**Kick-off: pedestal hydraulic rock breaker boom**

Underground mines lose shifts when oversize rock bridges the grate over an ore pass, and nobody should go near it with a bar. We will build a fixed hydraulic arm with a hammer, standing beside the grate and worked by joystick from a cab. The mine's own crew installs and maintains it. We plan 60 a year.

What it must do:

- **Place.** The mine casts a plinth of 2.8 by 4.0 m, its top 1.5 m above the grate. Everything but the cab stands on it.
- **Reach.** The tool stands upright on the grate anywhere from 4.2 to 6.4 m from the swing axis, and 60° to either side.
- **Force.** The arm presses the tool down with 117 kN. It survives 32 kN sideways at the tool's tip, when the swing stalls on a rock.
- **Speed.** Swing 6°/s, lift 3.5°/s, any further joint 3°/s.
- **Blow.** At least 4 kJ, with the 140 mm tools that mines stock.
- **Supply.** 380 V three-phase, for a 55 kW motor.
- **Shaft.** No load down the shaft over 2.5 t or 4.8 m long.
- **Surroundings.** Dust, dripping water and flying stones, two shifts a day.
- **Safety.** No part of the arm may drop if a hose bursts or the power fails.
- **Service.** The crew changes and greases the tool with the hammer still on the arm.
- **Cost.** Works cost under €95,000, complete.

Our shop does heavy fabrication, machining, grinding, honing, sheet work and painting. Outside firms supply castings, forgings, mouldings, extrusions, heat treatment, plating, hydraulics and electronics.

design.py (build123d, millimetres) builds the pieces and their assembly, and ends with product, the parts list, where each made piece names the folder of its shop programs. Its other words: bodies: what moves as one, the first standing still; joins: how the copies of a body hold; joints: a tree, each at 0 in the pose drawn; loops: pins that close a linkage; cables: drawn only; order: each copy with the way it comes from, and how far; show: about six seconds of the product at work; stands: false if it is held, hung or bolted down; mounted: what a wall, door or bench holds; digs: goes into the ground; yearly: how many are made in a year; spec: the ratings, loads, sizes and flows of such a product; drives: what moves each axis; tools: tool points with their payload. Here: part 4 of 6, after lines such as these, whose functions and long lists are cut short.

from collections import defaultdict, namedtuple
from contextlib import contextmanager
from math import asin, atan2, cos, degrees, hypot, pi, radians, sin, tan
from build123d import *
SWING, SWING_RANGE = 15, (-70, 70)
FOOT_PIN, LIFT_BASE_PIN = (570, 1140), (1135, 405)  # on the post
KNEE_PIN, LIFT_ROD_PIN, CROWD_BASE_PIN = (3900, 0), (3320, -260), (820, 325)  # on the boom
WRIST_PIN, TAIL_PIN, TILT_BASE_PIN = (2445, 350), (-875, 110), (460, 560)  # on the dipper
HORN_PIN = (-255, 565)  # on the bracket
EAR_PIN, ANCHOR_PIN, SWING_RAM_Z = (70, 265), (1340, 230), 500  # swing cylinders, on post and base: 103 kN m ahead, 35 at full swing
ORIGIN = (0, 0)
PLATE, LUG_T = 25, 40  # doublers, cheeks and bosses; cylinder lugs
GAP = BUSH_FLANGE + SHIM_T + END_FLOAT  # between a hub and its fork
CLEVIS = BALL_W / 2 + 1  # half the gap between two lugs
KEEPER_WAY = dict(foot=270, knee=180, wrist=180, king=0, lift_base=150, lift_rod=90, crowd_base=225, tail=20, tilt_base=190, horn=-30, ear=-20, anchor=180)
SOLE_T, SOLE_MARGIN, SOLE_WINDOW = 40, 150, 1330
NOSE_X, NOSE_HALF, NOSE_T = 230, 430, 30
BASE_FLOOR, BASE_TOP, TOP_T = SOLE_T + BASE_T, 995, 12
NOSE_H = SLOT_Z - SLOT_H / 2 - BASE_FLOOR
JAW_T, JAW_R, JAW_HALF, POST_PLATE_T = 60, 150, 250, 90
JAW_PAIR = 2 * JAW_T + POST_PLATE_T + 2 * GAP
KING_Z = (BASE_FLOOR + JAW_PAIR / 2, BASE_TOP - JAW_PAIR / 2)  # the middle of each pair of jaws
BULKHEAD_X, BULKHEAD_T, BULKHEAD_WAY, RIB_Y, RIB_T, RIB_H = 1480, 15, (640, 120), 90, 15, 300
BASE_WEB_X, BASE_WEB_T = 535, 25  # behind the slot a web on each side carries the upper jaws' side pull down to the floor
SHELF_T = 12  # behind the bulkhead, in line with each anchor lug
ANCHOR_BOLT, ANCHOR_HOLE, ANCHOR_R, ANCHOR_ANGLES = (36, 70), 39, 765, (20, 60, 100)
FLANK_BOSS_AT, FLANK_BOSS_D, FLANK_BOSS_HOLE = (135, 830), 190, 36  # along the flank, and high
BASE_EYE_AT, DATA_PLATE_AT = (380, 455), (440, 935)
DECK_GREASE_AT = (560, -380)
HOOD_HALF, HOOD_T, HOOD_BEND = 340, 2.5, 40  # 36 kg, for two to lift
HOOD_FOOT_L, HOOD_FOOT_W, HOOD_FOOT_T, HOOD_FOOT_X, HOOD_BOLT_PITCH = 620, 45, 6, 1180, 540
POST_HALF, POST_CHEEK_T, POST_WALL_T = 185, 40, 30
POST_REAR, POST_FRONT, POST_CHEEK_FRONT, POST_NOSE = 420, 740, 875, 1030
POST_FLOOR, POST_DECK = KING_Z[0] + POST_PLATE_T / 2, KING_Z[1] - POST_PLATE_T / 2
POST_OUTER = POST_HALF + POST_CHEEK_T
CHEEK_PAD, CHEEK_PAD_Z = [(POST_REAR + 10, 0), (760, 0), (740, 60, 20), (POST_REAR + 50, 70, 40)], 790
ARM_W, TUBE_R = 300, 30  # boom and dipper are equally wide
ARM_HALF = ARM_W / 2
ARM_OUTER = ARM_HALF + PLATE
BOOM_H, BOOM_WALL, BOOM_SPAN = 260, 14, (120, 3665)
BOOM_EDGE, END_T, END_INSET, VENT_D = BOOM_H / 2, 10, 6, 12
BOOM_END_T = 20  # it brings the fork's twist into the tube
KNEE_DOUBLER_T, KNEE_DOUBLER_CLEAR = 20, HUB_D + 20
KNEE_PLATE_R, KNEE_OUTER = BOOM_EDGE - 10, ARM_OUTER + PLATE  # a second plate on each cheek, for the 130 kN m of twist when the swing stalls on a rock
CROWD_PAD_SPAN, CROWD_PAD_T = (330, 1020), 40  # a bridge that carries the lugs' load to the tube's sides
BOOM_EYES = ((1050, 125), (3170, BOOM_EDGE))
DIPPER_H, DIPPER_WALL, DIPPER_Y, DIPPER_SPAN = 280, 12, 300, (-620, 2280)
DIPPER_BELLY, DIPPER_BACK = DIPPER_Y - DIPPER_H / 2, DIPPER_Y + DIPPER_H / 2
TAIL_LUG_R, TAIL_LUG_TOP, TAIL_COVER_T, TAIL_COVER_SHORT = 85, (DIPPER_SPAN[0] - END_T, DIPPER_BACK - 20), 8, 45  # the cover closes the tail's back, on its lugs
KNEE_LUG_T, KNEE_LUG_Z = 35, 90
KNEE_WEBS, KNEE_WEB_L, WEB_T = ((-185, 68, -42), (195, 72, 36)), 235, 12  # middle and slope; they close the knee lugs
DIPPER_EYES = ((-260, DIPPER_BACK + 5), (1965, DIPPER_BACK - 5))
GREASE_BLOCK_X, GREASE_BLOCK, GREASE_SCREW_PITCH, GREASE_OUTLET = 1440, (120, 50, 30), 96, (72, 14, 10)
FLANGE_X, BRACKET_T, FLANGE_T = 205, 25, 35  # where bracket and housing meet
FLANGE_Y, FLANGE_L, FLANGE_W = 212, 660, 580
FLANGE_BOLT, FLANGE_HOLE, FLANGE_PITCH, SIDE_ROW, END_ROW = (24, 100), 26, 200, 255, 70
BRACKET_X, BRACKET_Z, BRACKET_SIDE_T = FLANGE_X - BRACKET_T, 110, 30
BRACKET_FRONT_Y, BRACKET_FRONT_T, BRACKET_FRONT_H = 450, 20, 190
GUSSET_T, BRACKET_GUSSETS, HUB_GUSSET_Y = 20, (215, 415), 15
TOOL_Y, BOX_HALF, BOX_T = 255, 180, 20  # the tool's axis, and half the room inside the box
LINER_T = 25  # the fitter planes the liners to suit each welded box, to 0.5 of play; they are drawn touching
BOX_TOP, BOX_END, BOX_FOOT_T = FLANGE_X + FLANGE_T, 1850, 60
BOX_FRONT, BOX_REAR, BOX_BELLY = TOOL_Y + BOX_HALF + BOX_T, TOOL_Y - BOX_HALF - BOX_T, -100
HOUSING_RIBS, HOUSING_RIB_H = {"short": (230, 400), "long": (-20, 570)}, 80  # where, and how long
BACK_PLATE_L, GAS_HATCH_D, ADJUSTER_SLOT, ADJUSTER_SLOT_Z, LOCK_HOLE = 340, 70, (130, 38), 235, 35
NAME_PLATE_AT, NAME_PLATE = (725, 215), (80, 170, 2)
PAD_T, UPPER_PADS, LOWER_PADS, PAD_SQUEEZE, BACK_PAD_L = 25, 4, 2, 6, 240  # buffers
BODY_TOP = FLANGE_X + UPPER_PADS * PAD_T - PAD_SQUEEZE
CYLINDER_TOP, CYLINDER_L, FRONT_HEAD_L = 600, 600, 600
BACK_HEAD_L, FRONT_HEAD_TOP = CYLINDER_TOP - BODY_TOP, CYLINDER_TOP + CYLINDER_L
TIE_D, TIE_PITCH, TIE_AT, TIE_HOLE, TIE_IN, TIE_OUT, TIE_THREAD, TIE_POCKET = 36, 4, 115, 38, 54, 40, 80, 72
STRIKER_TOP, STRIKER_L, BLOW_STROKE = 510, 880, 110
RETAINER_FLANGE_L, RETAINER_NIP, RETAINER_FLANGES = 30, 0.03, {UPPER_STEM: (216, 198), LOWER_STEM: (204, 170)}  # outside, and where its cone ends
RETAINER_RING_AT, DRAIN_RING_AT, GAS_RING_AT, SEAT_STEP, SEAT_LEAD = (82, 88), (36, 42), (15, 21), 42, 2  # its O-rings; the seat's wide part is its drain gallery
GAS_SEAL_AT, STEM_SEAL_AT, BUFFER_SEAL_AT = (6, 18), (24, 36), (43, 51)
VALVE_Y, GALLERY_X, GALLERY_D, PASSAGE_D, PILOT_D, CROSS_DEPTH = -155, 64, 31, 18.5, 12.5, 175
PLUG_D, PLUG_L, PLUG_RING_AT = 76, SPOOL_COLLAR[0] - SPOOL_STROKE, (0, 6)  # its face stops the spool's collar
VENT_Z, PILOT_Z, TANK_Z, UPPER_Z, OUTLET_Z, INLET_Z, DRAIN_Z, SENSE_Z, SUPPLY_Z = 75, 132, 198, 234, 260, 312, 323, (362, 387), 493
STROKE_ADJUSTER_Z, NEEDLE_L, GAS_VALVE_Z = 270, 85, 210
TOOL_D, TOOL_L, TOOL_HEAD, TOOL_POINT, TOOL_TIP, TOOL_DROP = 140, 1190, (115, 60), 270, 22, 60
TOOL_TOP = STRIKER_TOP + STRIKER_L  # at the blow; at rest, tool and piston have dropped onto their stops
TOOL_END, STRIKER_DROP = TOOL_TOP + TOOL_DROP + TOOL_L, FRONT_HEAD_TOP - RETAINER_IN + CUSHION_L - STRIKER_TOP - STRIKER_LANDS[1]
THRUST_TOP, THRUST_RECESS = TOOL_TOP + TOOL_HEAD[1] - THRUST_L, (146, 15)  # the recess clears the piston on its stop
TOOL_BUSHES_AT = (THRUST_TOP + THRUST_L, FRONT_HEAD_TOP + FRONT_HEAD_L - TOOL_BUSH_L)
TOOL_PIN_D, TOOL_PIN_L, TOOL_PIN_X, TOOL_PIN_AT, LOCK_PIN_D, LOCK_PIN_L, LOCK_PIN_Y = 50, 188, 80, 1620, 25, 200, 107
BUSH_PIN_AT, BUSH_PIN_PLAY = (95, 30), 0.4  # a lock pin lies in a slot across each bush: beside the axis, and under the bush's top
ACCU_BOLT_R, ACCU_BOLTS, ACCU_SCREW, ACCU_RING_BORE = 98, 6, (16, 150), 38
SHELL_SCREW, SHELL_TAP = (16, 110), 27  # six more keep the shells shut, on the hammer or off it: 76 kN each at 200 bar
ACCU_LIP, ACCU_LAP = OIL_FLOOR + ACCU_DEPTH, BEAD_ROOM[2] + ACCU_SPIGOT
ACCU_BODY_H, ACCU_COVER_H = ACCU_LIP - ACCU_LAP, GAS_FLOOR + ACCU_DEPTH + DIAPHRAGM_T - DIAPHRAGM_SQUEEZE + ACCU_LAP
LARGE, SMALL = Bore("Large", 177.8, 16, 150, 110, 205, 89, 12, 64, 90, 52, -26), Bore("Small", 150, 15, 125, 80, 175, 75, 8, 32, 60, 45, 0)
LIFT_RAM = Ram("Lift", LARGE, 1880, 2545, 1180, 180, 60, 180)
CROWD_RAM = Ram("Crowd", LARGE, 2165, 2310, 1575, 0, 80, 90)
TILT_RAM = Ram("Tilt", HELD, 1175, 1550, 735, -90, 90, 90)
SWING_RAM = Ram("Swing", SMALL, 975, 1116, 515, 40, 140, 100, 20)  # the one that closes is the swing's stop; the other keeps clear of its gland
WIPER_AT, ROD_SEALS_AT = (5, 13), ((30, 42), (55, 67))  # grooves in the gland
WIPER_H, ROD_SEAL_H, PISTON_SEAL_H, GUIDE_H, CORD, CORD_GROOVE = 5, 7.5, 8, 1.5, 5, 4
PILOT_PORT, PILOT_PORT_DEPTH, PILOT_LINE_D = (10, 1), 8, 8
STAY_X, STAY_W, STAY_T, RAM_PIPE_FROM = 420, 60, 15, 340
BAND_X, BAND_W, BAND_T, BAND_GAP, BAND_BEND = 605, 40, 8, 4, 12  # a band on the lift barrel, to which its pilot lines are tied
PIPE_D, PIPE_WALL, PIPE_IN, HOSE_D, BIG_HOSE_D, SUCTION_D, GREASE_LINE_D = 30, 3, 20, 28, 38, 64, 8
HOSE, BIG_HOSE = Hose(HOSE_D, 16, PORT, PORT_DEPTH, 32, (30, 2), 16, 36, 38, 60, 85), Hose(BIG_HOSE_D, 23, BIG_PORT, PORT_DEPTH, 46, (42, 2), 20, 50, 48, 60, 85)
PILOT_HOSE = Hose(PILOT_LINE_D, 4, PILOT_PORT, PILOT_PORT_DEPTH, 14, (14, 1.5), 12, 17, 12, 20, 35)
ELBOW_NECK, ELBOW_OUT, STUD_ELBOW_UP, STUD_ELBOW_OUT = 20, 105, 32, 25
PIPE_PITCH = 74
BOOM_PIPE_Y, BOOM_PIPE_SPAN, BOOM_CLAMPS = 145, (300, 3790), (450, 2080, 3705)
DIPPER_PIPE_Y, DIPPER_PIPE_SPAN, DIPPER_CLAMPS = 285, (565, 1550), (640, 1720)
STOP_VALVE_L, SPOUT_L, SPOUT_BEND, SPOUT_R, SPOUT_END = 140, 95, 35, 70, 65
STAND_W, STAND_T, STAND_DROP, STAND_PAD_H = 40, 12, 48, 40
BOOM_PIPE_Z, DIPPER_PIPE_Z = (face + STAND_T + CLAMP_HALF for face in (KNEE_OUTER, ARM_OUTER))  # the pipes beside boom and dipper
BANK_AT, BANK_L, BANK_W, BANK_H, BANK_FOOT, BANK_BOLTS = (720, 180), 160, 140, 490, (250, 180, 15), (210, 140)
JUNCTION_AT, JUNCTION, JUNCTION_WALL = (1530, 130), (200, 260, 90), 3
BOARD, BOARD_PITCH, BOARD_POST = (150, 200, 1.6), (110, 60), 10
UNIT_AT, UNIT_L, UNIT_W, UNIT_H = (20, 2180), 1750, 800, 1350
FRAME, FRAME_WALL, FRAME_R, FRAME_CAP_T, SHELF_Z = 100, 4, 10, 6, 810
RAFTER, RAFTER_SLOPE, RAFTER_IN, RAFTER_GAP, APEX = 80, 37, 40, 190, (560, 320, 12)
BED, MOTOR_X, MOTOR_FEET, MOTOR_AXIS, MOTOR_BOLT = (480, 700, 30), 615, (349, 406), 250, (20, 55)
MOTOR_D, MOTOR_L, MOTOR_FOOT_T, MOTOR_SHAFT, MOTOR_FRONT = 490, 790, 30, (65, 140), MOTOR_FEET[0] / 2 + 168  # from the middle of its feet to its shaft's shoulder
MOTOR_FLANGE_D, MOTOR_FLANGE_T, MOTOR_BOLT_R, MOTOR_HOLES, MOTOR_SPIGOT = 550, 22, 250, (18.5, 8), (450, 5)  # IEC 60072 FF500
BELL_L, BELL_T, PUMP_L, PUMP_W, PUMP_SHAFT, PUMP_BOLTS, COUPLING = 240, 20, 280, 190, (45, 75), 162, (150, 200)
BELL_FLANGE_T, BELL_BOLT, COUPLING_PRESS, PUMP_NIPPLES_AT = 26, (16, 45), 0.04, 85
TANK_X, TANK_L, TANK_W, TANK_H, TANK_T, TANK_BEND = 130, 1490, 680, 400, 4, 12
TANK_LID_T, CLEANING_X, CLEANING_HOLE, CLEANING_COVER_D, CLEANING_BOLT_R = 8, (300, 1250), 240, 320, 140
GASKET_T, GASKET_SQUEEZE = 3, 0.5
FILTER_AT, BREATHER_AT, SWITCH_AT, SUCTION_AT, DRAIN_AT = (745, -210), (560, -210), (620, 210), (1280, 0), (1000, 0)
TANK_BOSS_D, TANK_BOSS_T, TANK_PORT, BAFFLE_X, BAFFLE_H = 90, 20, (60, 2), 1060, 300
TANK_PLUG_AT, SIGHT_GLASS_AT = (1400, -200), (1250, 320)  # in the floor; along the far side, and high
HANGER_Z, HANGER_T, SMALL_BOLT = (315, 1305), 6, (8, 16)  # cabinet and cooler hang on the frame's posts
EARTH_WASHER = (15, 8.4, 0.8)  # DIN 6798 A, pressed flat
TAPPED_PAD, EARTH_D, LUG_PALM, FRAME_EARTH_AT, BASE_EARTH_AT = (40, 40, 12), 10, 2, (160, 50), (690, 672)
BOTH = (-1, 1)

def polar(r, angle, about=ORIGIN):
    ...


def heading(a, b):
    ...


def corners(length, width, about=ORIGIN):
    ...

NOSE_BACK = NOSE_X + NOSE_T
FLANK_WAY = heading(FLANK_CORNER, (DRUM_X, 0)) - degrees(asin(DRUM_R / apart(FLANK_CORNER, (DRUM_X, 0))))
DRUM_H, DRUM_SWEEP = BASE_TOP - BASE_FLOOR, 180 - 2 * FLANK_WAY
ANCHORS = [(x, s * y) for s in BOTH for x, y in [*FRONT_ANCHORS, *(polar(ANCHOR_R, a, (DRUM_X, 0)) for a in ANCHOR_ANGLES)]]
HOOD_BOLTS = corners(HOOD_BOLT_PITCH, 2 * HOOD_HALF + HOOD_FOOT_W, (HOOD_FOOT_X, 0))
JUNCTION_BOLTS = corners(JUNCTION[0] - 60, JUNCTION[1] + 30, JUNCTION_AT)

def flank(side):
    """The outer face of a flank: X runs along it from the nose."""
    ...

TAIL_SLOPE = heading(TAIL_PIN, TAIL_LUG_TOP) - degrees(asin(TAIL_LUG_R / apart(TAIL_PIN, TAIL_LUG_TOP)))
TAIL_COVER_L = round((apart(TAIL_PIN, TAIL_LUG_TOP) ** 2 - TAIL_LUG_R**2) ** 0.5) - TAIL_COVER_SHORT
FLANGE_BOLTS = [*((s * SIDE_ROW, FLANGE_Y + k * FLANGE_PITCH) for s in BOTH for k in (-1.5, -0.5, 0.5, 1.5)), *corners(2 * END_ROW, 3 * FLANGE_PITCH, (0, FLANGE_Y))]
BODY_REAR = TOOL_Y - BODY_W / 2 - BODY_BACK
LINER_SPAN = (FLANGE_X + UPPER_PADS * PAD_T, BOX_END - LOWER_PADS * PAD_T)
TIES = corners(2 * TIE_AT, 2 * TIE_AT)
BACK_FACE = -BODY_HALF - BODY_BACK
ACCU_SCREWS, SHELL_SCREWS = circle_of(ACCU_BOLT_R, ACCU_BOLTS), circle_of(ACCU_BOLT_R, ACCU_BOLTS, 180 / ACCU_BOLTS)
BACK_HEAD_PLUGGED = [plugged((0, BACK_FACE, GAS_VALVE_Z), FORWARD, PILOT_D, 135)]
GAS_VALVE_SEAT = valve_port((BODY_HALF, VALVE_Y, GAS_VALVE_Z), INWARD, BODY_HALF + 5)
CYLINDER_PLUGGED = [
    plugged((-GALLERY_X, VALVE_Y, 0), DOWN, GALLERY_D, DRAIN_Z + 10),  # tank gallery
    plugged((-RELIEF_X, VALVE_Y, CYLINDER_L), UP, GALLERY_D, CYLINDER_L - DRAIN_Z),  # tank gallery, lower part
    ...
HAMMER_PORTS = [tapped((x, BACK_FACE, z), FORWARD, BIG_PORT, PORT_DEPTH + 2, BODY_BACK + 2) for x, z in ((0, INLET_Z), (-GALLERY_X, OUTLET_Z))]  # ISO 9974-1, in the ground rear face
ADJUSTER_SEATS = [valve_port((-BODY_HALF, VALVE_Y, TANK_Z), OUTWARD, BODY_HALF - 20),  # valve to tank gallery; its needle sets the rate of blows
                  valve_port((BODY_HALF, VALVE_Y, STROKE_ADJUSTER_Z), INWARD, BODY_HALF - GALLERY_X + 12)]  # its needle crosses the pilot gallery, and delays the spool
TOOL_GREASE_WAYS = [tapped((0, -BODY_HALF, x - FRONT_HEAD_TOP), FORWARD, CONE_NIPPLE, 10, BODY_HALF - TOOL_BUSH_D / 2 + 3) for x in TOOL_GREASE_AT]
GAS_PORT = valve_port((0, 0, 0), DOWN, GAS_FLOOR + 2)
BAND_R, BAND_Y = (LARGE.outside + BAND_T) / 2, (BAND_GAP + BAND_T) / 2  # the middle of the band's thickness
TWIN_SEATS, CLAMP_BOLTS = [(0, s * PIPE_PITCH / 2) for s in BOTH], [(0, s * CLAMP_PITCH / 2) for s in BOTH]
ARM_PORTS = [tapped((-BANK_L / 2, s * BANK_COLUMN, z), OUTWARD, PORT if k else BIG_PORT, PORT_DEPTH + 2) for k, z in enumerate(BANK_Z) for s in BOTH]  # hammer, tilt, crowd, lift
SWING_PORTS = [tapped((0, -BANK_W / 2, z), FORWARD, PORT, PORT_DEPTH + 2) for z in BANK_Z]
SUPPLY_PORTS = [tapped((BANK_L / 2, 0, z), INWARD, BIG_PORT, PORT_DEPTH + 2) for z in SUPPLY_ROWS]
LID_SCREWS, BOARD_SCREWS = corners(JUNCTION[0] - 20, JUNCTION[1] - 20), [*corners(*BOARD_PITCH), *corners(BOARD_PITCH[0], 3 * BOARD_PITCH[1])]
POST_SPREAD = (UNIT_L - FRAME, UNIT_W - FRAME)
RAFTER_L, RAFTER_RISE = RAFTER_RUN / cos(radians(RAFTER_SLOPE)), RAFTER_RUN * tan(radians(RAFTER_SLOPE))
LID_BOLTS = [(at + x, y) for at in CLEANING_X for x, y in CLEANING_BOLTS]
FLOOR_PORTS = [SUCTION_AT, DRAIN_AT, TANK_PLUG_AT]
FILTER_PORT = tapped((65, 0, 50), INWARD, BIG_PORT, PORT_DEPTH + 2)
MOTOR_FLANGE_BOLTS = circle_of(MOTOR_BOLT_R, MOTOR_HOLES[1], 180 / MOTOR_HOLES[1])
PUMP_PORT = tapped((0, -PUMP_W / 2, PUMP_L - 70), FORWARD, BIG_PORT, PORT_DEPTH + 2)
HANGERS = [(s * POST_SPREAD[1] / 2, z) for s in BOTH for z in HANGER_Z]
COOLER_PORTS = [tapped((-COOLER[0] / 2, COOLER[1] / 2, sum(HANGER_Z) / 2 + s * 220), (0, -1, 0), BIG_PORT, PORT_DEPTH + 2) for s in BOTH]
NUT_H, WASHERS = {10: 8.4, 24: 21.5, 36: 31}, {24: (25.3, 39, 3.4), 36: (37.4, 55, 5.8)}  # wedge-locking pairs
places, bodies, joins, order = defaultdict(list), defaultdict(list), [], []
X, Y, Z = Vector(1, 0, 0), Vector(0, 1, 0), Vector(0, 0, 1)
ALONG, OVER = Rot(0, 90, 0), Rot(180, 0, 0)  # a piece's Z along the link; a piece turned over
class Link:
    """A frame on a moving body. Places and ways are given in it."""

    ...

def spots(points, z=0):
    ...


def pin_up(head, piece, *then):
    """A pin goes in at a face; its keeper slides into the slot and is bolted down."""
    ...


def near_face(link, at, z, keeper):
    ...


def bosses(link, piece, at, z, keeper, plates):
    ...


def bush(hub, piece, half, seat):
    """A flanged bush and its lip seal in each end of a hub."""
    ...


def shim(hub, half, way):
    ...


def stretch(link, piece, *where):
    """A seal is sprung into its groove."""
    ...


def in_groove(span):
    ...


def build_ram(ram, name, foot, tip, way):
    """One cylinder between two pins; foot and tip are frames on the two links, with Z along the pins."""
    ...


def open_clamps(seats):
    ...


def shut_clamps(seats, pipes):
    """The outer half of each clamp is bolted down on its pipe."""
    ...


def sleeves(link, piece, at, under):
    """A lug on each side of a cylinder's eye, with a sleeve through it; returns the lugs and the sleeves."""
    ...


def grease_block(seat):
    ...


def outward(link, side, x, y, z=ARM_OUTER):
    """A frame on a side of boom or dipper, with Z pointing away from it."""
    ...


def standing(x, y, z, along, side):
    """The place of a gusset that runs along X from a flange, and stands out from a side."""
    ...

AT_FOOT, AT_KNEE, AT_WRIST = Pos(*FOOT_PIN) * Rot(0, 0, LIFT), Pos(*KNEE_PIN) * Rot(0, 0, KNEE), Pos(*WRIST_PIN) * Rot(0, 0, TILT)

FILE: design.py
PLINTH_H = -(AT_FOOT * AT_KNEE * AT_WRIST * Pos(TOOL_END, TOOL_Y)).position.Y
base = Link("base", Pos(0, 0, PLINTH_H) * Rot(0, 0, SWING))
post = Link("post", Location(Plane((0, 0, PLINTH_H), x_dir=(-1, 0, 0), z_dir=(0, 1, 0))))
post_plan = Link("post", Pos(0, 0, PLINTH_H) * Rot(0, 0, 180))
boom = Link("boom", post.frame * AT_FOOT)
dipper = Link("dipper", boom.frame * AT_KNEE)
hammer = Link("hammer", dipper.frame * AT_WRIST)
unit = base * Pos(*UNIT_AT)
LUG_LEVELS = (SWING_RAM_Z - CLEVIS - LUG_T, SWING_RAM_Z + CLEVIS)

# ---------------------------------------------------------------- base
sole = base.put("Sole plate")  # bars welded under it tie it into the plinth; they are left out with the plinth
with base.group("base", Z, 300):
    floor = base.put("Base plate", Pos(0, 0, SOLE_T))
    noses = [base.put("Nose wall", Pos(NOSE_X, 0, BASE_FLOOR + NOSE_H / 2) * ALONG, weld=floor)]
    bulkhead = base.put("Bulkhead", Pos(BULKHEAD_X, 0, BASE_FLOOR + (DRUM_H - TOP_T) / 2) * ALONG, weld=floor)
    base_webs = []
    for s in BOTH:
        rib = base.put("Base rib", Pos((NOSE_BACK + BULKHEAD_X) / 2, s * RIB_Y + RIB_T / 2, BASE_FLOOR + RIB_H / 2) * Rot(90, 0, 0), way=s * Y, travel=700, weld=[floor, noses[0], bulkhead])
        base_webs.append(base.put("Base web", Location(Plane((BASE_WEB_X + BASE_WEB_T * (s < 0), 0, 0), x_dir=s * Y, z_dir=s * X)), way=s * Y, weld=[floor, rib]))
        for z in LUG_LEVELS:
            base.put("Anchor lug", Pos(ANCHOR_PIN[0], s * ANCHOR_PIN[1], z), way=-X, weld=bulkhead)
    shelves = [base.put("Anchor shelf", Pos(0, 0, z + (LUG_T - SHELF_T) / 2), way=X, weld=bulkhead) for z in LUG_LEVELS]
    drum = base.put("Drum", Pos(0, 0, BASE_FLOOR), travel=1000, weld=[floor, noses[0], bulkhead, *shelves, *base_webs])
    noses.append(base.put("Nose wall", Pos(NOSE_X, 0, BASE_TOP - NOSE_H / 2) * ALONG, way=-X, weld=drum))
    ribs = [base.put("Base rib", Pos((NOSE_BACK + BULKHEAD_X) / 2, s * RIB_Y + RIB_T / 2, BASE_TOP - TOP_T - RIB_H / 2) * Rot(90, 0, 0), travel=400, weld=[noses[1], bulkhead, web])
            for s, web in zip(BOTH, base_webs)]
    top = base.put("Top plate", Pos(0, 0, BASE_TOP - TOP_T), weld=[drum, noses[1], bulkhead, *ribs, *base_webs])
    for z, nose in zip(KING_Z, noses):
        base.put("Jaw", Pos(0, 0, z - JAW_PAIR / 2), way=-X, travel=500, weld=nose)
        jaw = base.put("Jaw", Pos(0, 0, z + JAW_PAIR / 2 - JAW_T), way=-X, travel=500, weld=nose)
        base.put("Pin boss", Pos(0, 0, z + JAW_PAIR / 2), way=-X, travel=500, weld=jaw)
    for s in BOTH:
        face = base * Location(flank(s))
        face.put("Flank boss", Pos(FLANK_BOSS_AT[0], -s * FLANK_BOSS_AT[1]), weld=drum)
        base.put("Lifting eye", Pos(BASE_EYE_AT[0], s * BASE_EYE_AT[1], BASE_TOP) * Rot(0, 0, -s * FLANK_WAY) * Rot(90, 0, 0) * Pos(0, 0, -PLATE / 2), weld=top)
    base_earth = base * Pos(*BASE_EARTH_AT, BASE_FLOOR) * Rot(0, 0, 110)
    base_earth.put("Tapped pad", weld=floor)
base.put("Large washer", *spots(ANCHORS, BASE_FLOOR), travel=100)
for s in BOTH:
    base.put("Anchor bolt", *spots([(x, y) for x, y in ANCHORS if s * y > 0], BASE_FLOOR + WASHERS[ANCHOR_BOLT[0]][2]), travel=100, then=[base.way(s * Y) * 1200])
(base * Location(flank(-1))).put("Name plate", Pos(*DATA_PLATE_AT) * Rot(0, 0, 90), travel=30, glue=drum)

swing_rams = []
for s, name in ((-1, "near swing"), (1, "far swing")):
    anchor, ear = base * Pos(ANCHOR_PIN[0], s * ANCHOR_PIN[1], SWING_RAM_Z), post_plan * Pos(EAR_PIN[0], -s * EAR_PIN[1], SWING_RAM_Z)
    swing_rams.append(build_ram(SWING_RAM, name, anchor, ear, (ear.at() - anchor.at()).normalized()))
    pin_up(anchor * Pos(0, 0, CLEVIS + LUG_T) * Rot(0, 0, KEEPER_WAY["anchor"]), "Short ram pin", Z * BASE_TOP)

# ---------------------------------------------------------------- swing post
with post.group("post", X, 1200):
    foot = post_plan.put("Post foot", Pos(0, 0, POST_FLOOR - POST_PLATE_T))
    walls = [post.put("Post wall", Pos(x, (POST_FLOOR + POST_DECK) / 2) * ALONG, way=Y, weld=foot) for x in (POST_REAR, POST_FRONT - POST_WALL_T)]
    head = post_plan.put("Post head", Pos(0, 0, POST_DECK), weld=walls)
    post.sides("Lift lug", CLEVIS, LUG_T, weld=[foot, walls[1]])
    cheeks = post.sides("Post cheek", POST_HALF, POST_CHEEK_T, weld=[foot, head, *walls])
    bosses(post, "Pin boss", FOOT_PIN, POST_OUTER, "foot", cheeks)
    for s, cheek in zip(BOTH, cheeks):
        post_plan.put("Cheek pad", Pos(0, s * POST_OUTER, CHEEK_PAD_Z) * (Pos(0, 0, POST_PLATE_T) * OVER if s < 0 else Pos()), way=s * Y, weld=cheek)
    for z in LUG_LEVELS:
        post_plan.put("Swing ear", Pos(0, 0, z), way=-X, travel=600, weld=[walls[0], *cheeks])
    for z, seat in zip(KING_Z, (foot, head)):
        bush(post_plan * Pos(0, 0, z), "Post bush", POST_PLATE_T / 2, seat)
for z in KING_Z:
    shim(post_plan * Pos(0, 0, z), POST_PLATE_T / 2, Y)
    pin_up(base * Pos(0, 0, z + JAW_PAIR / 2 + PLATE), "Kingpin", base.way(-Y) * 800)
for s in BOTH:
    pin_up(post_plan * Pos(EAR_PIN[0], s * EAR_PIN[1], LUG_LEVELS[1] + LUG_T) * Rot(0, 0, s * KEEPER_WAY["ear"]), "Short ram pin", post_plan.way(s * Y) * 600)

# ---------------------------------------------------------------- boom
BOOM_CLAMP_Y = BOOM_PIPE_Y + PIPE_PITCH / 2
boom_ends = {}

with boom.group("boom", X, 800):
    beam = boom.put("Boom tube", Pos(BOOM_SPAN[0], 0) * ALONG)
    ends = [boom.put("Boom end plate", Pos(x, 0) * ALONG, way=way, weld=beam) for x, way in ((BOOM_SPAN[0] - BOOM_END_T, -X), (BOOM_SPAN[1], X))]
    doublers = boom.sides("Foot doubler", ARM_HALF, PLATE, weld=[beam])
    hub = boom.put("Foot hub", Pos(0, 0, GAP - POST_HALF), travel=500, weld=doublers)
    _, inner = sleeves(boom, "Lift rod lug", LIFT_ROD_PIN, beam)
    cheeks = boom.sides("Knee cheek", ARM_HALF, PLATE, weld=[beam], on=inner)
    for z, cheek in zip((ARM_HALF - KNEE_DOUBLER_T, -ARM_HALF), cheeks):
        boom.put("Knee doubler", Pos(0, 0, z), way=X, travel=450, weld=[ends[1], cheek])
    knee_plates = boom.sides("Knee plate", ARM_OUTER, PLATE, on=cheeks)
    bosses(boom, "Pin boss", KNEE_PIN, KNEE_OUTER, "knee", knee_plates)
    bosses(boom, "Ram pin boss", LIFT_ROD_PIN, ARM_OUTER, "lift_rod", cheeks)
    pad = boom.put("Crowd pad", Pos(sum(CROWD_PAD_SPAN) / 2, BOOM_EDGE) * Rot(-90, 0, 0), way=Y, weld=beam)
    boom.sides("Crowd lug", CLEVIS, LUG_T, weld=[pad])
    for at, plates in zip(BOOM_EYES, (doublers, cheeks)):
        boom.sides("Lifting eye", ARM_HALF, PLATE, Pos(*at), on=plates)
    foot_pad, middle_pad = (Pos(x, BOOM_EDGE - TUBE_R - STAND_PAD_H / 2) for x in BOOM_CLAMPS[:2])
    pads = [boom.sides("Stand pad", ARM_OUTER, PLATE, foot_pad, on=doublers), boom.sides("Stand block", ARM_HALF, KNEE_OUTER - ARM_HALF, middle_pad, weld=[beam])]
    stands = {s: [outward(boom, s, x, BOOM_CLAMP_Y, KNEE_OUTER) for x in BOOM_CLAMPS] for s in BOTH}
    for s, *plates in zip((1, -1), *pads, knee_plates):
        for stand, under in zip(stands[s], plates):
            stand.put("Twin stand", weld=under)
    bush(boom, "Hub bush", POST_HALF - GAP, hub)
    for s in BOTH:
        rows, seats = [BOOM_PIPE_Y, BOOM_PIPE_Y + PIPE_PITCH], [stand * seat for stand in stands[s] for seat in spots(TWIN_SEATS)]
        open_clamps(seats)
        pipes = boom.put("Boom pipe", *(Pos(BOOM_PIPE_SPAN[0], y, s * BOOM_PIPE_Z) * ALONG for y in rows), way=s * Z)
        shut_clamps(seats, pipes * len(BOOM_CLAMPS))
        for row, (y, copy) in enumerate(zip(rows, pipes)):
            for end, (x, turned_by) in enumerate(zip(BOOM_PIPE_SPAN, (OVER, Pos()))):
                boom_ends[s, row, end] = boom * Pos(x, y, s * BOOM_PIPE_Z) * ALONG * turned_by
                boom_ends[s, row, end].put("Pipe tail" if row else "Big pipe tail", travel=40, crimp=copy)
shim(boom, POST_HALF - GAP, Y)
pin_up(near_face(post, FOOT_PIN, POST_OUTER + PLATE, "foot"), "Foot pin")
lift_ram = build_ram(LIFT_RAM, "lift", post * Pos(*LIFT_BASE_PIN), boom * Pos(*LIFT_ROD_PIN), boom.way(-Y))
pin_up(near_face(post, LIFT_BASE_PIN, CLEVIS + LUG_T, "lift_base"), "Short ram pin")
pin_up(near_face(boom, LIFT_ROD_PIN, ARM_OUTER + PLATE, "lift_rod"), "Long ram pin")

# ---------------------------------------------------------------- dipper
dipper_ends = {}
with dipper.group("dipper", Y, 800):
    beam = dipper.put("Dipper tube", Pos(DIPPER_SPAN[0], DIPPER_Y) * ALONG)
    ends = [dipper.put("Dipper end plate", Pos(x, DIPPER_Y) * ALONG, way=way, weld=beam) for x, way in ((DIPPER_SPAN[0] - END_T, -X), (DIPPER_SPAN[1], X))]
    lugs = dipper.sides("Knee lug", KNEE_LUG_Z, KNEE_LUG_T, weld=[beam])
    hub = dipper.put("Arm hub", Pos(0, 0, GAP - ARM_HALF), travel=500, weld=lugs)
    for x, y, slope in KNEE_WEBS:
        (dipper * Pos(x, y) * Rot(0, 0, slope) * Rot(90, 0, 0)).put("Knee web", weld=lugs)
    dipper.sides("Tilt lug", CLEVIS, LUG_T, weld=[beam])
    tail_lugs, inner = sleeves(dipper, "Tail lug", TAIL_PIN, ends[0])
    doublers = dipper.sides("Tail doubler", ARM_HALF, PLATE, weld=[beam], on=inner)
    (dipper * Pos(*TAIL_LUG_TOP) * Rot(0, 0, TAIL_SLOPE) * Rot(-90, 0, 0)).put("Tail cover", Pos(-TAIL_COVER_L / 2, 0), weld=[*tail_lugs, *doublers])
    bosses(dipper, "Ram pin boss", TAIL_PIN, ARM_OUTER, "tail", doublers)
    cheeks = dipper.sides("Wrist cheek", ARM_HALF, PLATE, weld=[beam])
    bosses(dipper, "Pin boss", WRIST_PIN, ARM_OUTER, "wrist", cheeks)
    for at, plates in zip(DIPPER_EYES, (doublers, cheeks)):
        dipper.sides("Lifting eye", ARM_HALF, PLATE, Pos(*at), on=plates)
    stands = {s: [outward(dipper, s, x, DIPPER_PIPE_Y) for x in DIPPER_CLAMPS] for s in BOTH}
    for s, *plates in zip((1, -1), doublers, cheeks):
        for stand, under in zip(stands[s], plates):
            stand.put("Single stand", weld=under)
    bush(dipper, "Hub bush", ARM_HALF - GAP, hub)
    for s in BOTH:
        run = dipper * Pos(0, DIPPER_PIPE_Y, s * DIPPER_PIPE_Z) * ALONG * Rot(0, 0, -90)
        valve_from = DIPPER_PIPE_SPAN[1] - PIPE_IN
        spout = run * Pos(0, 0, valve_from + STOP_VALVE_L - PIPE_IN)
        dipper_ends[s, 0] = run * Pos(0, 0, DIPPER_PIPE_SPAN[0]) * Rot(0, 180, 0)
        dipper_ends[s, 1] = spout * Pos(SPOUT_R, 0, SPOUT_L) * Rot(0, SPOUT_BEND, 0) * Pos(-SPOUT_R, 0, SPOUT_END)
        open_clamps(stands[s])
        with dipper.group(f"dipper pipe {s + 1}", s * Z, 300):
            straight = run.put("Dipper pipe", Pos(0, 0, DIPPER_PIPE_SPAN[0]))
            dipper_ends[s, 0].put("Pipe elbow", travel=40, crimp=straight)
            valve = run.put("Stop valve", Pos(0, 0, valve_from) * Rot(0, 0, 90), travel=40, crimp=straight)
            bent = spout.put("Spout", travel=40, crimp=valve)
            dipper_ends[s, 1].put("Big pipe tail", travel=40, crimp=bent)
        shut_clamps(stands[s], (straight, bent))
    dipper_grease = grease_block(dipper * Pos(GREASE_BLOCK_X, DIPPER_BACK) * Rot(-90, 0, 0))
shim(dipper, ARM_HALF - GAP, -X)
pin_up(near_face(boom, KNEE_PIN, KNEE_OUTER + PLATE, "knee"), "Knee pin")
crowd_ram = build_ram(CROWD_RAM, "crowd", boom * Pos(*CROWD_BASE_PIN), dipper * Pos(*TAIL_PIN), boom.way(Y))
pin_up(near_face(boom, CROWD_BASE_PIN, CLEVIS + LUG_T, "crowd_base"), "Short ram pin")
pin_up(near_face(dipper, TAIL_PIN, ARM_OUTER + PLATE, "tail"), "Long ram pin")

# ---------------------------------------------------------------- tilt bracket
with hammer.group("bracket", X, 600):
    bed = hammer.put("Bracket plate", Pos(BRACKET_X, 0) * ALONG)
    horns = [hammer.put("Horn", Pos(0, 0, z), way=-X, weld=bed) for z in (CLEVIS, -CLEVIS - LUG_T)]
    front = hammer.put("Bracket front", Pos(BRACKET_X - BRACKET_FRONT_H / 2, BRACKET_FRONT_Y) * Rot(-90, 0, 0), way=Y, weld=[bed, *horns])
    walls = hammer.sides("Bracket side", BRACKET_Z, BRACKET_SIDE_T, weld=[bed, front])
    hub = hammer.put("Arm hub", Pos(0, 0, GAP - ARM_HALF), travel=500, weld=walls)
    for s, wall in zip((1, -1), walls):
        for piece, y in [("Hub gusset", HUB_GUSSET_Y), *(("Bracket gusset", y) for y in BRACKET_GUSSETS)]:
            hammer.put(piece, standing(BRACKET_X, y, BRACKET_Z + BRACKET_SIDE_T, -1, s), way=s * Z, weld=[bed, wall])
    bush(hammer, "Hub bush", ARM_HALF - GAP, hub)
shim(hammer, ARM_HALF - GAP, -Y)
pin_up(near_face(dipper, WRIST_PIN, ARM_OUTER + PLATE, "wrist"), "Arm pin")
tilt_ram = build_ram(TILT_RAM, "tilt", dipper * Pos(*TILT_BASE_PIN), hammer * Pos(*HORN_PIN), hammer.way(Y))
pin_up(near_face(dipper, TILT_BASE_PIN, CLEVIS + LUG_T, "tilt_base"), "Short ram pin")
pin_up(near_face(hammer, HORN_PIN, CLEVIS + LUG_T, "horn"), "Short ram pin")

# ---------------------------------------------------------------- hammer
across = hammer * ALONG
axis = hammer * Pos(0, TOOL_Y) * ALONG
back_head, cylinder, front_head = (axis * Pos(0, 0, x) for x in (BODY_TOP, CYLINDER_TOP, FRONT_HEAD_TOP))


def retainer(name, seat):
    """From the oil outward: drained groove, buffer seal, stem seal, and then the wiper or, open toward the gas, a second stem seal."""
    with axis.group(f"{name} retainer", -Z, 1000):
        seat.put(f"{name} retainer")
        stretch(seat, f"{name} buffer seal", in_groove(BUFFER_SEAL_AT))
        stretch(seat, f"{name} stem seal", in_groove(STEM_SEAL_AT))
        stretch(seat, "Retainer O-ring", sum(RETAINER_RING_AT) / 2)
        stretch(seat, "Drain O-ring", sum(DRAIN_RING_AT) / 2)
        if name == "Upper":
            stretch(seat * Pos(0, 0, sum(GAS_SEAL_AT)) * OVER, "Upper stem seal", in_groove(GAS_SEAL_AT))
            stretch(seat, "Gas O-ring", sum(GAS_RING_AT) / 2)
        else:
            stretch(seat, "Stem wiper", in_groove(WIPER_AT))


with hammer.group("hammer", X, 300):
    flange = across.put("Housing flange", Pos(0, 0, FLANGE_X))
    front = hammer.put("Housing front", Pos(0, BOX_FRONT - BOX_T) * Rot(-90, 0, 0), way=X, weld=flange)
    back = hammer.put("Housing back", Pos(BOX_TOP + BACK_PLATE_L / 2, BODY_REAR - PAD_T) * Rot(90, 0, 0), way=X, weld=flange)
    walls = hammer.sides("Housing side", BOX_HALF, BOX_T, weld=[flange, front, back])
    guard = hammer.put("Housing guard", Pos(0, 0, -BOX_HALF), way=-Y, weld=walls)
    foot = across.put("Housing foot", Pos(0, 0, BOX_END), weld=[*walls, front, guard])
    hammer.put("Wear plate", Pos(0, BOX_FRONT) * Rot(-90, 0, 0), way=Y, weld=[front, foot])
    for s, wall in zip((1, -1), walls):
        for kind, (y, _) in HOUSING_RIBS.items():
            hammer.put(f"{kind.title()} rib", standing(BOX_TOP, y, BOX_HALF + BOX_T, 1, s), way=s * Z, weld=[flange, wall])
    hammer.put("Name plate", Pos(*NAME_PLATE_AT, -BOX_HALF - BOX_T - NAME_PLATE[2]), way=-Z, glue=walls[1])
    for k in range(LOWER_PADS):
        axis.put("Lower buffer", Pos(0, 0, BOX_END - (k + 1) * PAD_T), way=-Z, travel=1700)
    hammer.put("Back pad", Pos(LINER_SPAN[0] + 10 + BACK_PAD_L / 2, BODY_REAR) * Rot(90, 0, 0), way=-X, travel=500, glue=back)
    with hammer.group("liners", -X, 1700):
        hammer.put("Side liner", Pos(0, 0, BOX_HALF - LINER_T))
        hammer.put("Front liner", Pos(0, TOOL_Y + BOX_HALF - LINER_T) * Rot(-90, 0, 0), way=-Z)
        hammer.put("Rear liner", Pos(0, TOOL_Y - BOX_HALF + LINER_T) * Rot(90, 0, 0), way=-Z)
        hammer.put("Side liner", Pos(0, 0, -BOX_HALF), way=-Z)
    with hammer.group("hammer body", -X, 2600):
        nose = front_head.put("Front head")
        axis.put("Thrust ring", Pos(0, 0, THRUST_TOP), travel=450)
        for x in TOOL_BUSHES_AT:
            axis.put("Tool bush", Pos(0, 0, x), travel=450, press=nose)
            axis.put("Lock pin", Pos(BUSH_PIN_AT[0], -LOCK_PIN_L / 2, x + BUSH_PIN_AT[1]) * Rot(-90, 0, 0), way=Y, travel=350, press=nose)
        Link("tool", axis.frame).put("Tool", Pos(0, 0, TOOL_TOP + TOOL_DROP), travel=500)
        axis.put("Tool pin", *(Pos(s * TOOL_PIN_X, -TOOL_PIN_L / 2, TOOL_PIN_AT) * Rot(-90, 0, 0) for s in BOTH), way=Y)
        axis.put("Lock pin", *(Pos(-LOCK_PIN_L / 2, s * LOCK_PIN_Y, TOOL_PIN_AT) * ALONG for s in BOTH), way=X, travel=350, press=nose)
        axis.put("Through bolt", *spots(TIES, BODY_TOP - TIE_OUT), way=-Z, travel=100)
        retainer("Lower", front_head * Pos(0, 0, RETAINER_FLANGE_L) * OVER)
        with axis.group("hammer cylinder", -Z, 1000):
            cylinder.put("Hammer cylinder")
            for hole in CYLINDER_PLUGGED:
                cylinder.screw("Large plug" if hole.d == GALLERY_D else "Small plug", hole)
            Link("spool", cylinder.frame).put("Spool", Pos(0, VALVE_Y), way=-Z, travel=400)
            cylinder.put("Valve plug", Pos(0, VALVE_Y), way=-Z)
            stretch(cylinder * Pos(0, VALVE_Y), "Plug O-ring", sum(PLUG_RING_AT) / 2)
        Link("hammer piston", axis.frame).put("Hammer piston", Pos(0, 0, STRIKER_TOP + STRIKER_DROP), way=-Z, travel=1200)
        retainer("Upper", cylinder * Pos(0, 0, -RETAINER_FLANGE_L))
        back_head.put("Back head", way=-Z, travel=400)
        back_head.screw("Small plug", BACK_HEAD_PLUGGED[0])
        back_head.put("Large washer", *spots(TIES, -WASHERS[TIE_D][2]), way=-Z, travel=60)
        back_head.put("Through bolt nut", *spots(TIES, -WASHERS[TIE_D][2] - NUT_H[TIE_D]), way=-Z, travel=60)
    for k in range(UPPER_PADS):
        axis.put("Upper buffer", Pos(0, 0, FLANGE_X + (UPPER_PADS - 1 - k) * PAD_T), way=-Z)
    back_head.screw("Gas valve", GAS_VALVE_SEAT)
    for seat in ADJUSTER_SEATS:
        cylinder.screw("Adjuster", seat, travel=NEEDLE_L + 60)
    for way in TOOL_GREASE_WAYS:
        front_head.screw("Cone nipple", way, travel=80)
    hammer_ports = [cylinder.connect(port) for port in HAMMER_PORTS]
    accumulator = cylinder * Pos(0, BACK_FACE, SUPPLY_Z) * Rot(90, 0, 0)
    accumulator.put("Accumulator O-ring", Pos(0, 0, CORD_GROOVE / 2))
    crown = accumulator * Pos(0, 0, ACCU_BODY_H + ACCU_COVER_H)
    with accumulator.group("accumulator", Z, 300):  # shut, proof-tested and charged on the bench
        accumulator.put("Accumulator body")
        accumulator.put("Diaphragm", Pos(0, 0, ACCU_LIP))
        crown.put("Accumulator cover", OVER)
        crown.put("Shell screw", *spots(SHELL_SCREWS), travel=SHELL_SCREW[1] + 20)
        (crown * OVER).screw("Gas valve", GAS_PORT)
    crown.put("Accumulator screw", *spots(ACCU_SCREWS), travel=ACCU_SCREW[1] + 20)
WASHER_T = WASHERS[FLANGE_BOLT[0]][2]
for x, y in FLANGE_BOLTS:
    seat, aside = across * Pos(x, y), [across.way(Y) * (y - FLANGE_Y)] * (abs(x) == END_ROW)
    seat.put("Flange washer", Pos(0, 0, BRACKET_X - WASHER_T), way=-Z, travel=20, then=aside)
    seat.put("Flange bolt", Pos(0, 0, BRACKET_X - WASHER_T) * OVER, way=-Z, travel=FLANGE_BOLT[1] + 2, then=aside)
    seat.put("Flange washer", Pos(0, 0, BOX_TOP), travel=60, then=aside)
    seat.put("Flange nut", Pos(0, 0, BOX_TOP + WASHER_T), travel=60, then=aside)

# ---------------------------------------------------------------- valve bank, junction box, hood
deck = base * Pos(0, 0, BASE_TOP)
bank, junction = deck * Pos(*BANK_AT), deck * Pos(*JUNCTION_AT)
bank.put("Valve bank")
bank.put("Deck bolt", *spots(corners(*BANK_BOLTS), BANK_FOOT[2]), travel=50)
arm_ports, swing_ports, supply_ports = ([bank.connect(port) for port in ports] for ports in (ARM_PORTS, SWING_PORTS, SUPPLY_PORTS))
deck_grease = grease_block(deck * Pos(*DECK_GREASE_AT) * Rot(0, 0, 180))
junction.put("Junction box")
deck.put("Small bolt", *spots(JUNCTION_BOLTS, HANGER_T), travel=50)
junction.put("Valve board", Pos(0, 0, JUNCTION_WALL + BOARD_POST))
junction.put("Board screw", *spots(BOARD_SCREWS, JUNCTION_WALL + BOARD_POST + BOARD[2]), travel=120)
junction.put("Junction lid", Pos(0, 0, JUNCTION[2]))
junction.put("Lid screw", *spots(LID_SCREWS, JUNCTION[2] + JUNCTION_WALL), travel=30)
with deck.group("hood", Z, 700):
    upright = deck * Rot(90, 0, 0)
    roof = upright.put("Hood roof", Pos(0, 0, HOOD_T - HOOD_HALF))
    for s, wall in zip(BOTH, upright.sides("Hood side", HOOD_HALF - HOOD_T, HOOD_T, weld=[roof])):
        deck.put("Hood foot", Pos(HOOD_FOOT_X, s * (HOOD_HALF + HOOD_FOOT_W / 2)), way=s * Y, weld=wall)
deck.put("Hood bolt", *spots(HOOD_BOLTS, HOOD_FOOT_T), travel=50)

# ---------------------------------------------------------------- power unit
middle = unit * Pos(UNIT_L / 2, 0)
tank = unit * Pos(TANK_X, 0, SHELF_Z)
lid = tank * Pos(0, 0, TANK_H + TANK_LID_T)
motor = unit * Pos(MOTOR_X, 0, FRAME + BED[2])
drive = motor * Pos(MOTOR_FRONT, 0, MOTOR_AXIS) * ALONG
pump = drive * Pos(0, 0, BELL_L)
cabinet, cooler = unit * Pos(-TAPPED_PAD[2], 0), unit * Pos(UNIT_L + TAPPED_PAD[2], 0) * Rot(0, 0, 180)
frame_earth = unit * Pos(FRAME_EARTH_AT[0], -UNIT_W / 2, FRAME_EARTH_AT[1]) * Rot(90, 0, 0)

with unit.group("power unit", Z, 300):
    uprights, rails = {}, {}
    for j in BOTH:
        with unit.group(f"frame side {j + 1}", j * Y, 300):
            y = j * POST_SPREAD[1] / 2
            uprights[-1, j] = unit.put("Frame post", Pos(FRAME / 2, y))
            rails[j] = unit.put("Long rail", *(Pos(FRAME, y, z - FRAME / 2) * ALONG for z in (FRAME, SHELF_Z, UNIT_H)), way=X, weld=uprights[-1, j])
            uprights[1, j] = unit.put("Frame post", Pos(UNIT_L - FRAME / 2, y) * Rot(0, 0, 180), way=X, weld=rails[j])
        if j < 0:
            ends = {i: middle.put("Short rail", *(Pos(i * POST_SPREAD[0] / 2, FRAME - UNIT_W / 2, z - FRAME / 2) * Rot(-90, 0, 0) for z in (FRAME, UNIT_H)), way=Y, weld=uprights[i, j]) for i in BOTH}
    joins.extend([rail, uprights[i, 1], "weld"] for i in BOTH for rail in ends[i])
    for i, face in zip(BOTH, (cabinet, cooler)):
        for y, z in HANGERS:
            face.put("Tapped pad", Pos(0, y, z) * ALONG, way=-X, weld=uprights[i, -i if y > 0 else i])
    frame_earth.put("Tapped pad", weld=rails[-1][0])
    unit.put("Motor bed", Pos(MOTOR_X, 0, FRAME), way=Y, travel=1000, weld=[rails[j][0] for j in BOTH])
    with tank.group("tank", Y, 1000):
        lengthwise = tank * Location(Plane.YZ)
        shell = lengthwise.put("Tank shell")
        for piece, x in (("Tank baffle", BAFFLE_X), ("Tank end", 10), ("Tank end", TANK_L - 10 - TANK_T)):
            lengthwise.put(piece, Pos(0, 0, x), way=Y, travel=500, weld=shell)
        cover = tank.put("Tank lid", Pos(0, 0, TANK_H), weld=shell)
        lid.put("Tank boss", *spots([FILTER_AT, BREATHER_AT, SWITCH_AT]), weld=cover)
        sight = tank * Pos(SIGHT_GLASS_AT[0], TANK_W / 2, SIGHT_GLASS_AT[1]) * Rot(-90, 0, 0)
        sight.put("Tank boss", weld=shell)
    tank.put("Tank boss", *spots(FLOOR_PORTS, -TANK_BOSS_T), way=-Z, weld=shell)
    joins.extend([shell, rails[j][1], "weld"] for j in BOTH)
    rafters = []
    for (i, j), upright_copy in uprights.items():
        corner = middle * Pos(i * POST_SPREAD[0] / 2, j * POST_SPREAD[1] / 2, UNIT_H)
        rafter = corner * Rot(0, 0, heading((i * POST_SPREAD[0], j * POST_SPREAD[1]), ORIGIN))
        rafters.append(rafter.put("Rafter", Pos(RAFTER_IN, 0, FRAME_CAP_T) * Rot(0, 90 - RAFTER_SLOPE, 0), weld=corner.put("Post cap", weld=upright_copy)))
    apex = middle * Pos(0, 0, UNIT_H + FRAME_CAP_T + RAFTER_RISE)
    apex.put("Lifting eye", Pos(-PLATE / 2, 0, APEX[2]) * Location(Plane.YZ), weld=apex.put("Apex plate", weld=rafters))
    tank.put("Drain fitting", Pos(*DRAIN_AT, -TANK_BOSS_T) * OVER, way=-Z)
    tank.put("Tank plug", Pos(*TANK_PLUG_AT, -TANK_BOSS_T) * OVER, way=-Z, travel=30)
    sight.put("Sight glass", Pos(0, 0, TANK_BOSS_T), travel=30)
    with motor.group("motor and pump", Y, 1000):
        rotor = Link("pump drive", drive.frame)
        motor_shaft = rotor.add("Motor shaft", Pos())
        motor.step([motor.add("Motor", Pos()), motor_shaft], Z, 300)
        coupling = rotor.put("Coupling", Pos(0, 0, (BELL_L - COUPLING[1]) / 2), press=motor_shaft)
        drive.put("Bell housing")
        for x, y in MOTOR_FLANGE_BOLTS:
            drive.put("Bell bolt", Pos(x, y, -MOTOR_FLANGE_T) * OVER, way=-Z, travel=BELL_BOLT[1] + 3, then=[drive.way((x, y, 0))])
        pump_shaft = rotor.add("Pump shaft", Pos(0, 0, BELL_L) * Rot(0, 180, 0))
        pump.step([pump.add("Pump", Pos()), pump_shaft], Z, 300)
        joins.append([pump_shaft, coupling, "press"])
        pump.put("Pump bolt", *spots(corners(PUMP_BOLTS, PUMP_BOLTS), BELL_T), travel=45)
    for x, y in corners(*MOTOR_FEET):
        motor.put("Motor bolt", Pos(x, y, MOTOR_FOOT_T), travel=MOTOR_BOLT[1] + 5, then=[motor.way(Y) * 3 * y])
    pump_port = pump.connect(PUMP_PORT)
    tank.put("Suction valve", Pos(*SUCTION_AT, -TANK_BOSS_T) * OVER, way=-Z, travel=25)
    for piece, at in (("Return filter", FILTER_AT), ("Breather", BREATHER_AT), ("Level switch", SWITCH_AT)):
        lid.put(piece, Pos(*at, TANK_BOSS_T), travel=410, then=[lid.way(Y) * 3 * at[1]])
    filter_port = (lid * Pos(*FILTER_AT, TANK_BOSS_T)).connect(FILTER_PORT, then=[Z * 150, lid.way(-Y) * 600])
    over_the_rail = dict(travel=160, then=[lid.way(Y) * 700])
    lid.put("Cleaning gasket", *(Pos(x, 0) for x in CLEANING_X), **over_the_rail)
    lid.put("Cleaning cover", *(Pos(x, 0, GASKET_T - GASKET_SQUEEZE) for x in CLEANING_X), **over_the_rail)
    lid.put("Cover bolt", *spots(LID_BOLTS, GASKET_T - GASKET_SQUEEZE + TANK_LID_T), **over_the_rail)
    for piece, face in (("Cabinet", cabinet), ("Cooler", cooler)):
        face.put(piece, way=-X)
        face.put("Small bolt", *(Pos(-HANGER_T, y, z) * Rot(0, -90, 0) for y, z in HANGERS), way=-X, travel=30)
    cooler_ports = [cooler.connect(port) for port in COOLER_PORTS]
earths = [seat * Pos(0, 0, TAPPED_PAD[2]) for seat in (frame_earth, base_earth)]
for seat, ways in zip(earths, ((180, 0), (0,))):
    for k, way in enumerate(ways):
        seat.put("Earth lug", Pos(0, 0, k * LUG_PALM) * Rot(0, 0, way), travel=30)
    seat.put("Earth washer", Pos(0, 0, len(ways) * LUG_PALM), travel=30)
    seat.put("Earth bolt", Pos(0, 0, len(ways) * LUG_PALM + EARTH_WASHER[2]), travel=30)


# ================================================================ hoses and cables
# Oil: pump > valve bank > cylinders and hammer > valve bank > cooler > return filter > tank. The sensing line tells the pump the load.
#   Within its 55 kW the pump gives the hammer 150 L/min at 160 bar, with 35 bar for lines and sensing, or the arm 110 L/min at up to 240 bar.
#   It cuts off at 240, so that a stalled cylinder takes no oil; the ports relieve only in a shock, at 270. The hammer's section asks for 180 at most, and relieves at 200.
#   The lift needs 216 bar at most, low and stretched out; the crowd 206, to raise the stretched dipper.
# 380 V three-phase, 125 A, from the mine: mains cable, with earth, to the cabinet's main switch and fuses.
#   Star-delta contactors > motor cable > pump motor, 55 kW, 100 A.  Fan contactor > fan cable > cooler fan, 750 W.
#   Both cables carry their own earth; the frame and the base each have an earth stud and wire.
# 24 V, 10 A, from the cabinet's supply:
#   level cable > oil level and temperature switch, which drops the contactors;
#   safety relay's contacts > control cable, 8 cores > valve board J1 and fuse F1 > high-side switch Q10 > two-core leads > valve coils, 20 W each > nine drivers Q1-Q9.
# 5 V from the board's U2 feeds its controller U1, and by the console cable, 14 cores from J2, the cab's two joysticks with hammer button and enabling switch; the cab is left out.
#   U1 sets each axis's coil current by its joystick, with ramps and dither, up to the axis's speed; it starts only with the joysticks centred.
#   Q10 conducts only while the enabling switch is held and U1 keeps firing the watchdog U3. U1 reads back the rail and each driver's drain, and stops firing
#   if a coil is on unasked or the rail on unenabled: a shorted driver or a chafed lead then moves nothing.
# The cab's stop button has two channels. They and the reset button run console cable > J2 > copper alone > J1 > control cable > the cabinet's safety relay,
#   in series with the cabinet's own stop button. Either button drops the contactors and the valves' 24 V until reset is pressed:
#   the pump stops, the spools centre, and the holding valves lock boom, dipper and hammer.
cables = []


def knot(link, x, y, z, way=None):
    return link.body, link.at(x, y, z), link.way(way).normalized() if way else None


def tail(fitting, hose=HOSE):
    return knot(fitting, 0, 0, hose.tail_l, (0, 0, 1))


def elbow(fitting, hose=HOSE):
    return knot(fitting, ELBOW_OUT, 0, ELBOW_NECK + hose.d, (1, 0, 0))


def lay(d, start, *between, end, finish="black rubber"):
    """Both ends are given with the way in which the cable leaves them."""
    row = [start, *between, end]
    passing = [[body, at, way or ((at - before[1]).normalized() + (after[1] - at).normalized()).normalized()] for before, (body, at, way), after in zip(row, between, row[2:])]
    cables.append({"d": d, "finish": finish, "through": [list(start), *passing, [end[0], end[1], -end[2]]]})


# From the bank to the arm each hose hangs free, in an arch over the kingpin that pays out as the boom comes down and swings.
# With the boom lowest, at the worst swing and with its bends, each still has 130 or more to spare. Near hose, then far
HAMMER_RUNS = [[knot(post, -80, 1720, -10, (1, -0.1, -0.6)), knot(post, 280, 1360, -320, (0.9, -0.3, -0.3))],  # 1580 long, for 1440
               [knot(post, -40, 1840, 190, (0.9, 0, -0.4)), knot(post, 310, 1410, 130, (1.1, -0.9, 0.3))]]
TILT_RUNS = [[knot(post, -40, 1710, 30, (1.1, 0.2, -0.3)), knot(post, 270, 1420, -340, (1, -0.8, 0.1))],  # 1590 and 1610, for 1450
             [knot(post, -20, 1880, 390, (1, 0.1, -0.1)), knot(post, 280, 1480, 360, (0.5, -0.8, -0.3))]]
CROWD_RUNS = [[knot(post, -100, 1820, 170, (1, 0.6, -0.6)), knot(boom, 90, 260, -40, (1, -0.7, 0)), knot(boom, 570, 470, -40, (1, 0.5, 0))],  # 2350 and 2500, for 2140 and 2300
              [knot(post, -60, 1760, 480, (0.9, 0.3, 0.1)), knot(boom, 80, 260, 50, (0.9, -0.8, -0.4)), knot(boom, 560, 270, 140, (1, 0.3, 0.1))]]
LIFT_RUNS = [[knot(post, 0, 1400, 100, (1, 0.1, -0.8)), knot(post, 300, 1260, -290, (1, -0.1, -0.5)), knot(post, 690, 1290, -320, (1, -0.7, -0.1)),  # down the post's cheeks
              knot(post, 850, 780, -300, (0.5, -1, 0)), knot(post, 1150, 350, -330, (1, -0.3, -0.1))],
             [knot(post, -70, 1520, 470, (1, 0.2, 0.2)), knot(post, 570, 1260, 360, (1, -0.7, -0.1)), knot(post, 830, 730, 320, (0.2, -1, 0.1)), knot(post, 1010, 480, 260, (1, -0.1, -0.5))]]
for s, column in zip(BOTH, (0, 1)):
    side = s * DIPPER_PIPE_Z
    # hammer and tilt lines: to the boom's pipes, and across the knee
    lay(BIG_HOSE_D, tail(arm_ports[column]), *HAMMER_RUNS[column], end=tail(boom_ends[s, 0, 0]))
    lay(HOSE_D, tail(arm_ports[2 + column]), *TILT_RUNS[column], end=tail(boom_ends[s, 1, 0]))
    lay(BIG_HOSE_D, tail(boom_ends[s, 0, 1]), knot(dipper, 150, 430, s * (BOOM_PIPE_Z + 10), (1, 0.6, 0)), knot(dipper, 367, 530, side + 5 * s, (1, 0, 0)),
        knot(dipper, 466, 489, side, (1, -1, 0)), end=elbow(dipper_ends[s, 0], BIG_HOSE))
    lay(HOSE_D, tail(boom_ends[s, 1, 1]), knot(dipper, 230, 590, side - 10 * s, (1, 0.3, -s / 10)), end=elbow(tilt_ram.cap_hose) if s < 0 else tail(tilt_ram.rod_hose))
    lay(BIG_HOSE_D, tail(dipper_ends[s, 1]), knot(dipper, 2290, 110, side, (1, -0.15, 0)), knot(hammer, 640 - 20 * s, -450 + 15 * s, 90 * s, (1, 0, -s / 5)), end=tail(hammer_ports[column]))
    # crowd and lift cylinders
    lay(HOSE_D, tail(arm_ports[4 + column]), *CROWD_RUNS[column], end=elbow(crowd_ram.cap_hose) if s < 0 else tail(crowd_ram.rod_hose))
    lay(HOSE_D, tail(arm_ports[6 + column]), *LIFT_RUNS[column], end=elbow(lift_ram.cap_hose) if s < 0 else tail(lift_ram.rod_hose))

# pilot lines of the holding valves, on the far side of each large barrel, and over the tilt's
for ram, built in ((LIFT_RAM, lift_ram), (CROWD_RAM, crowd_ram), (TILT_RAM, tilt_ram)):
    toward = 1 if ram.cap_port > ram.pipe_port else -1
    for k in (0, 1):
        lane, r = ram.pipe_port + toward * 32, BAND_R + BAND_T / 2 + PILOT_LINE_D + 14 * k
        turns = [(ram.cap_port + (lane - ram.cap_port) * f, RAM_PIPE_FROM + 300 * f) for f in (0.15, 0.45, 0.75, 1)]
        run = [*turns, *[(lane, RAM_PIPE_FROM + 420), (lane, ram.head - 620)] * (ram.size is LARGE), (lane - toward * 8, ram.head - 450)]
        ends = [tail(fitting, PILOT_HOSE) for fitting in (built.pilots[0][k], built.pilots[1][1 - k])]
        lay(PILOT_LINE_D, ends[0], *(knot(built.barrel * ALONG, *polar(r, 90 + angle), x) for angle, x in run), end=ends[1])

# swing cylinders: one pushes while the other pulls
lay(HOSE_D, tail(swing_ports[3]), knot(base, 940, -240, 1230), knot(base, 1380, -235, 880, (0.1, -0.1, -1)), end=elbow(swing_rams[0].cap_hose))
lay(HOSE_D, tail(swing_ports[2]), knot(base, 920, -170, 1290), knot(base, 1250, -160, 950, (0, 0.1, -1)), end=tail(swing_rams[0].rod_hose))
lay(HOSE_D, tail(swing_ports[1]), knot(base, 890, -150, 1390, (1, 0.1, 0)), knot(base, 1120, 80, 1320, (1, 1, -1)), knot(base, 1230, 250, 950, (0.1, 0.2, -1)), end=tail(swing_rams[1].rod_hose))
lay(HOSE_D, tail(swing_ports[0]), knot(base, 900, -170, 1450, (1, 0, 0)), knot(base, 1250, 60, 1370), knot(base, 1375, 170, 900, (0, 0.1, -1)), end=elbow(swing_rams[1].cap_hose))
